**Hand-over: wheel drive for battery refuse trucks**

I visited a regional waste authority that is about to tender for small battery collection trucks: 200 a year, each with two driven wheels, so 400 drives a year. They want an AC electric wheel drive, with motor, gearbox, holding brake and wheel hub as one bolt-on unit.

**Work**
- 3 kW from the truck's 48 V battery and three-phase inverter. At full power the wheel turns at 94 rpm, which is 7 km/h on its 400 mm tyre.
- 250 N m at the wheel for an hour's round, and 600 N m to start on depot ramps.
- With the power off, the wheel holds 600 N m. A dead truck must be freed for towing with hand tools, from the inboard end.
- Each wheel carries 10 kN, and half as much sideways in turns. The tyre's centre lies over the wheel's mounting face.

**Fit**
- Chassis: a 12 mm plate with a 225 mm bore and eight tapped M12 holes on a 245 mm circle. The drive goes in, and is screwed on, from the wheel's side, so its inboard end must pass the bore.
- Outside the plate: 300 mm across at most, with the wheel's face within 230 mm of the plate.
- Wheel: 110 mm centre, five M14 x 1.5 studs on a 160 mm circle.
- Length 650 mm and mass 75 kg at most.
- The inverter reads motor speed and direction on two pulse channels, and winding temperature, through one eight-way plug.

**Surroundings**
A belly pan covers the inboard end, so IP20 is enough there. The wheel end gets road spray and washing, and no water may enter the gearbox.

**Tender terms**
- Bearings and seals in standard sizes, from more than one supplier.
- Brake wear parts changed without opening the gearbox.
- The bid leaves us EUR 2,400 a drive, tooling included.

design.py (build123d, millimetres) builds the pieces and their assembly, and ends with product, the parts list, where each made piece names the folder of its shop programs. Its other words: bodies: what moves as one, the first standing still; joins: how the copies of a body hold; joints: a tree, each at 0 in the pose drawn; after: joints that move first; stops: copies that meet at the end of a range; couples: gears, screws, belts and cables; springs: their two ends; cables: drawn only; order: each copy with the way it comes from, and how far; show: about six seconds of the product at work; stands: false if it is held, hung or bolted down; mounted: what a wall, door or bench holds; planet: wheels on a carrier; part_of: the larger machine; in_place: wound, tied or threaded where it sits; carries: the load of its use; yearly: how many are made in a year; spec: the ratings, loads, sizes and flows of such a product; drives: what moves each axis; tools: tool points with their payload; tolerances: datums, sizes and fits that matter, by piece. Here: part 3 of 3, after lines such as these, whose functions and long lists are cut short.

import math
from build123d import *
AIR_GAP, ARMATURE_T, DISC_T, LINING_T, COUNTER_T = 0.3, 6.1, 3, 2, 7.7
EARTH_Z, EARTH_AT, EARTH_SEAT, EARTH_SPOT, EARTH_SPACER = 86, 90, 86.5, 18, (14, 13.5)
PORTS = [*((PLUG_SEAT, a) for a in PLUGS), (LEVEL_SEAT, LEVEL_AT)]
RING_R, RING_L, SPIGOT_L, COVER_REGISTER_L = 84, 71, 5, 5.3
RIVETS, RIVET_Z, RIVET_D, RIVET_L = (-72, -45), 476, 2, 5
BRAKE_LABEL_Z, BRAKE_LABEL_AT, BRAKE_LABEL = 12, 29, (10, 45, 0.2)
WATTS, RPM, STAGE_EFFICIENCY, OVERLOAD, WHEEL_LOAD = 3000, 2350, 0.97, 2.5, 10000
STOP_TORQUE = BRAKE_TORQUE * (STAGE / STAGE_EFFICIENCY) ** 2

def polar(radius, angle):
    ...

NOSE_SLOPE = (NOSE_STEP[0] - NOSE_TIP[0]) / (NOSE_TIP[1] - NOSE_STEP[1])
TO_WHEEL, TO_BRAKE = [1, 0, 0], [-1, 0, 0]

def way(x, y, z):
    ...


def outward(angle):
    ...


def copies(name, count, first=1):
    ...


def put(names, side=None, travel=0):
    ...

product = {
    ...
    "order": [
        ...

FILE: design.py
        *[put(f"{name}-{k}", outward(a), 20) for k, (_, a) in enumerate(PORTS, 1) for name in ("Plug washer", "Oil plug")],
        *[put(f"Earth {name}-1", outward(EARTH_AT), 30) for name in ("washer", "spacer", "screw")],
        put("Motor label-1", outward(0), 30),
        put("Brake label-1", outward(BRAKE_LABEL_AT), 30),
        put("Rating plate-1", outward(sum(RIVETS) / 2), 20),
        *[put(f"Drive rivet-{k}", way(*polar(1000, a), 1000 * NOSE_SLOPE), 15) for k, a in enumerate(RIVETS, 1)],
        {"put": [*copies("Marker sleeve", 2), "Lead marker-1"], "in_place": "threaded"},
        put("Junction-1", TO_BRAKE, 20),  # slid along the leads and shrunk onto them, which alone carry it
        put("Signal plug-1", TO_BRAKE, 20),
    ],
    "show": [{"move": {"brake": AIR_GAP}, "seconds": 0.4}, {"move": {"wheel": 360}, "seconds": 3.2},
             {"move": {"wheel": 180}, "seconds": 2}, {"move": {"brake": 0}, "seconds": 0.4}],
    # the shrink fit in this seat carries the ring gear's torque
    "tolerances": {"Gear housing": {"features": [{"at": [RING_R, 0, RING_L / 2], "size": "JS7"}]}},
    "stands": False,
    "mounted": ["Gear housing-1"],
    "part_of": "battery truck",
    "carries": [{"on": ["Wheel hub-1"], "newtons": WHEEL_LOAD, "way": [0, 0, 1]}],
    "spec": {
        "grams": 65000,
        "volts": 48, "watts": WATTS, "ip": 20,
        "mates": [["Wheel hub-1", "PCD 160"], ["Gear housing-1", "PCD 245"]],
        "loads": [{"joint": "wheel", "newton_metres": round(STOP_TORQUE)}],  # a stop on the brake, which is more than the motor's peak
    },
}
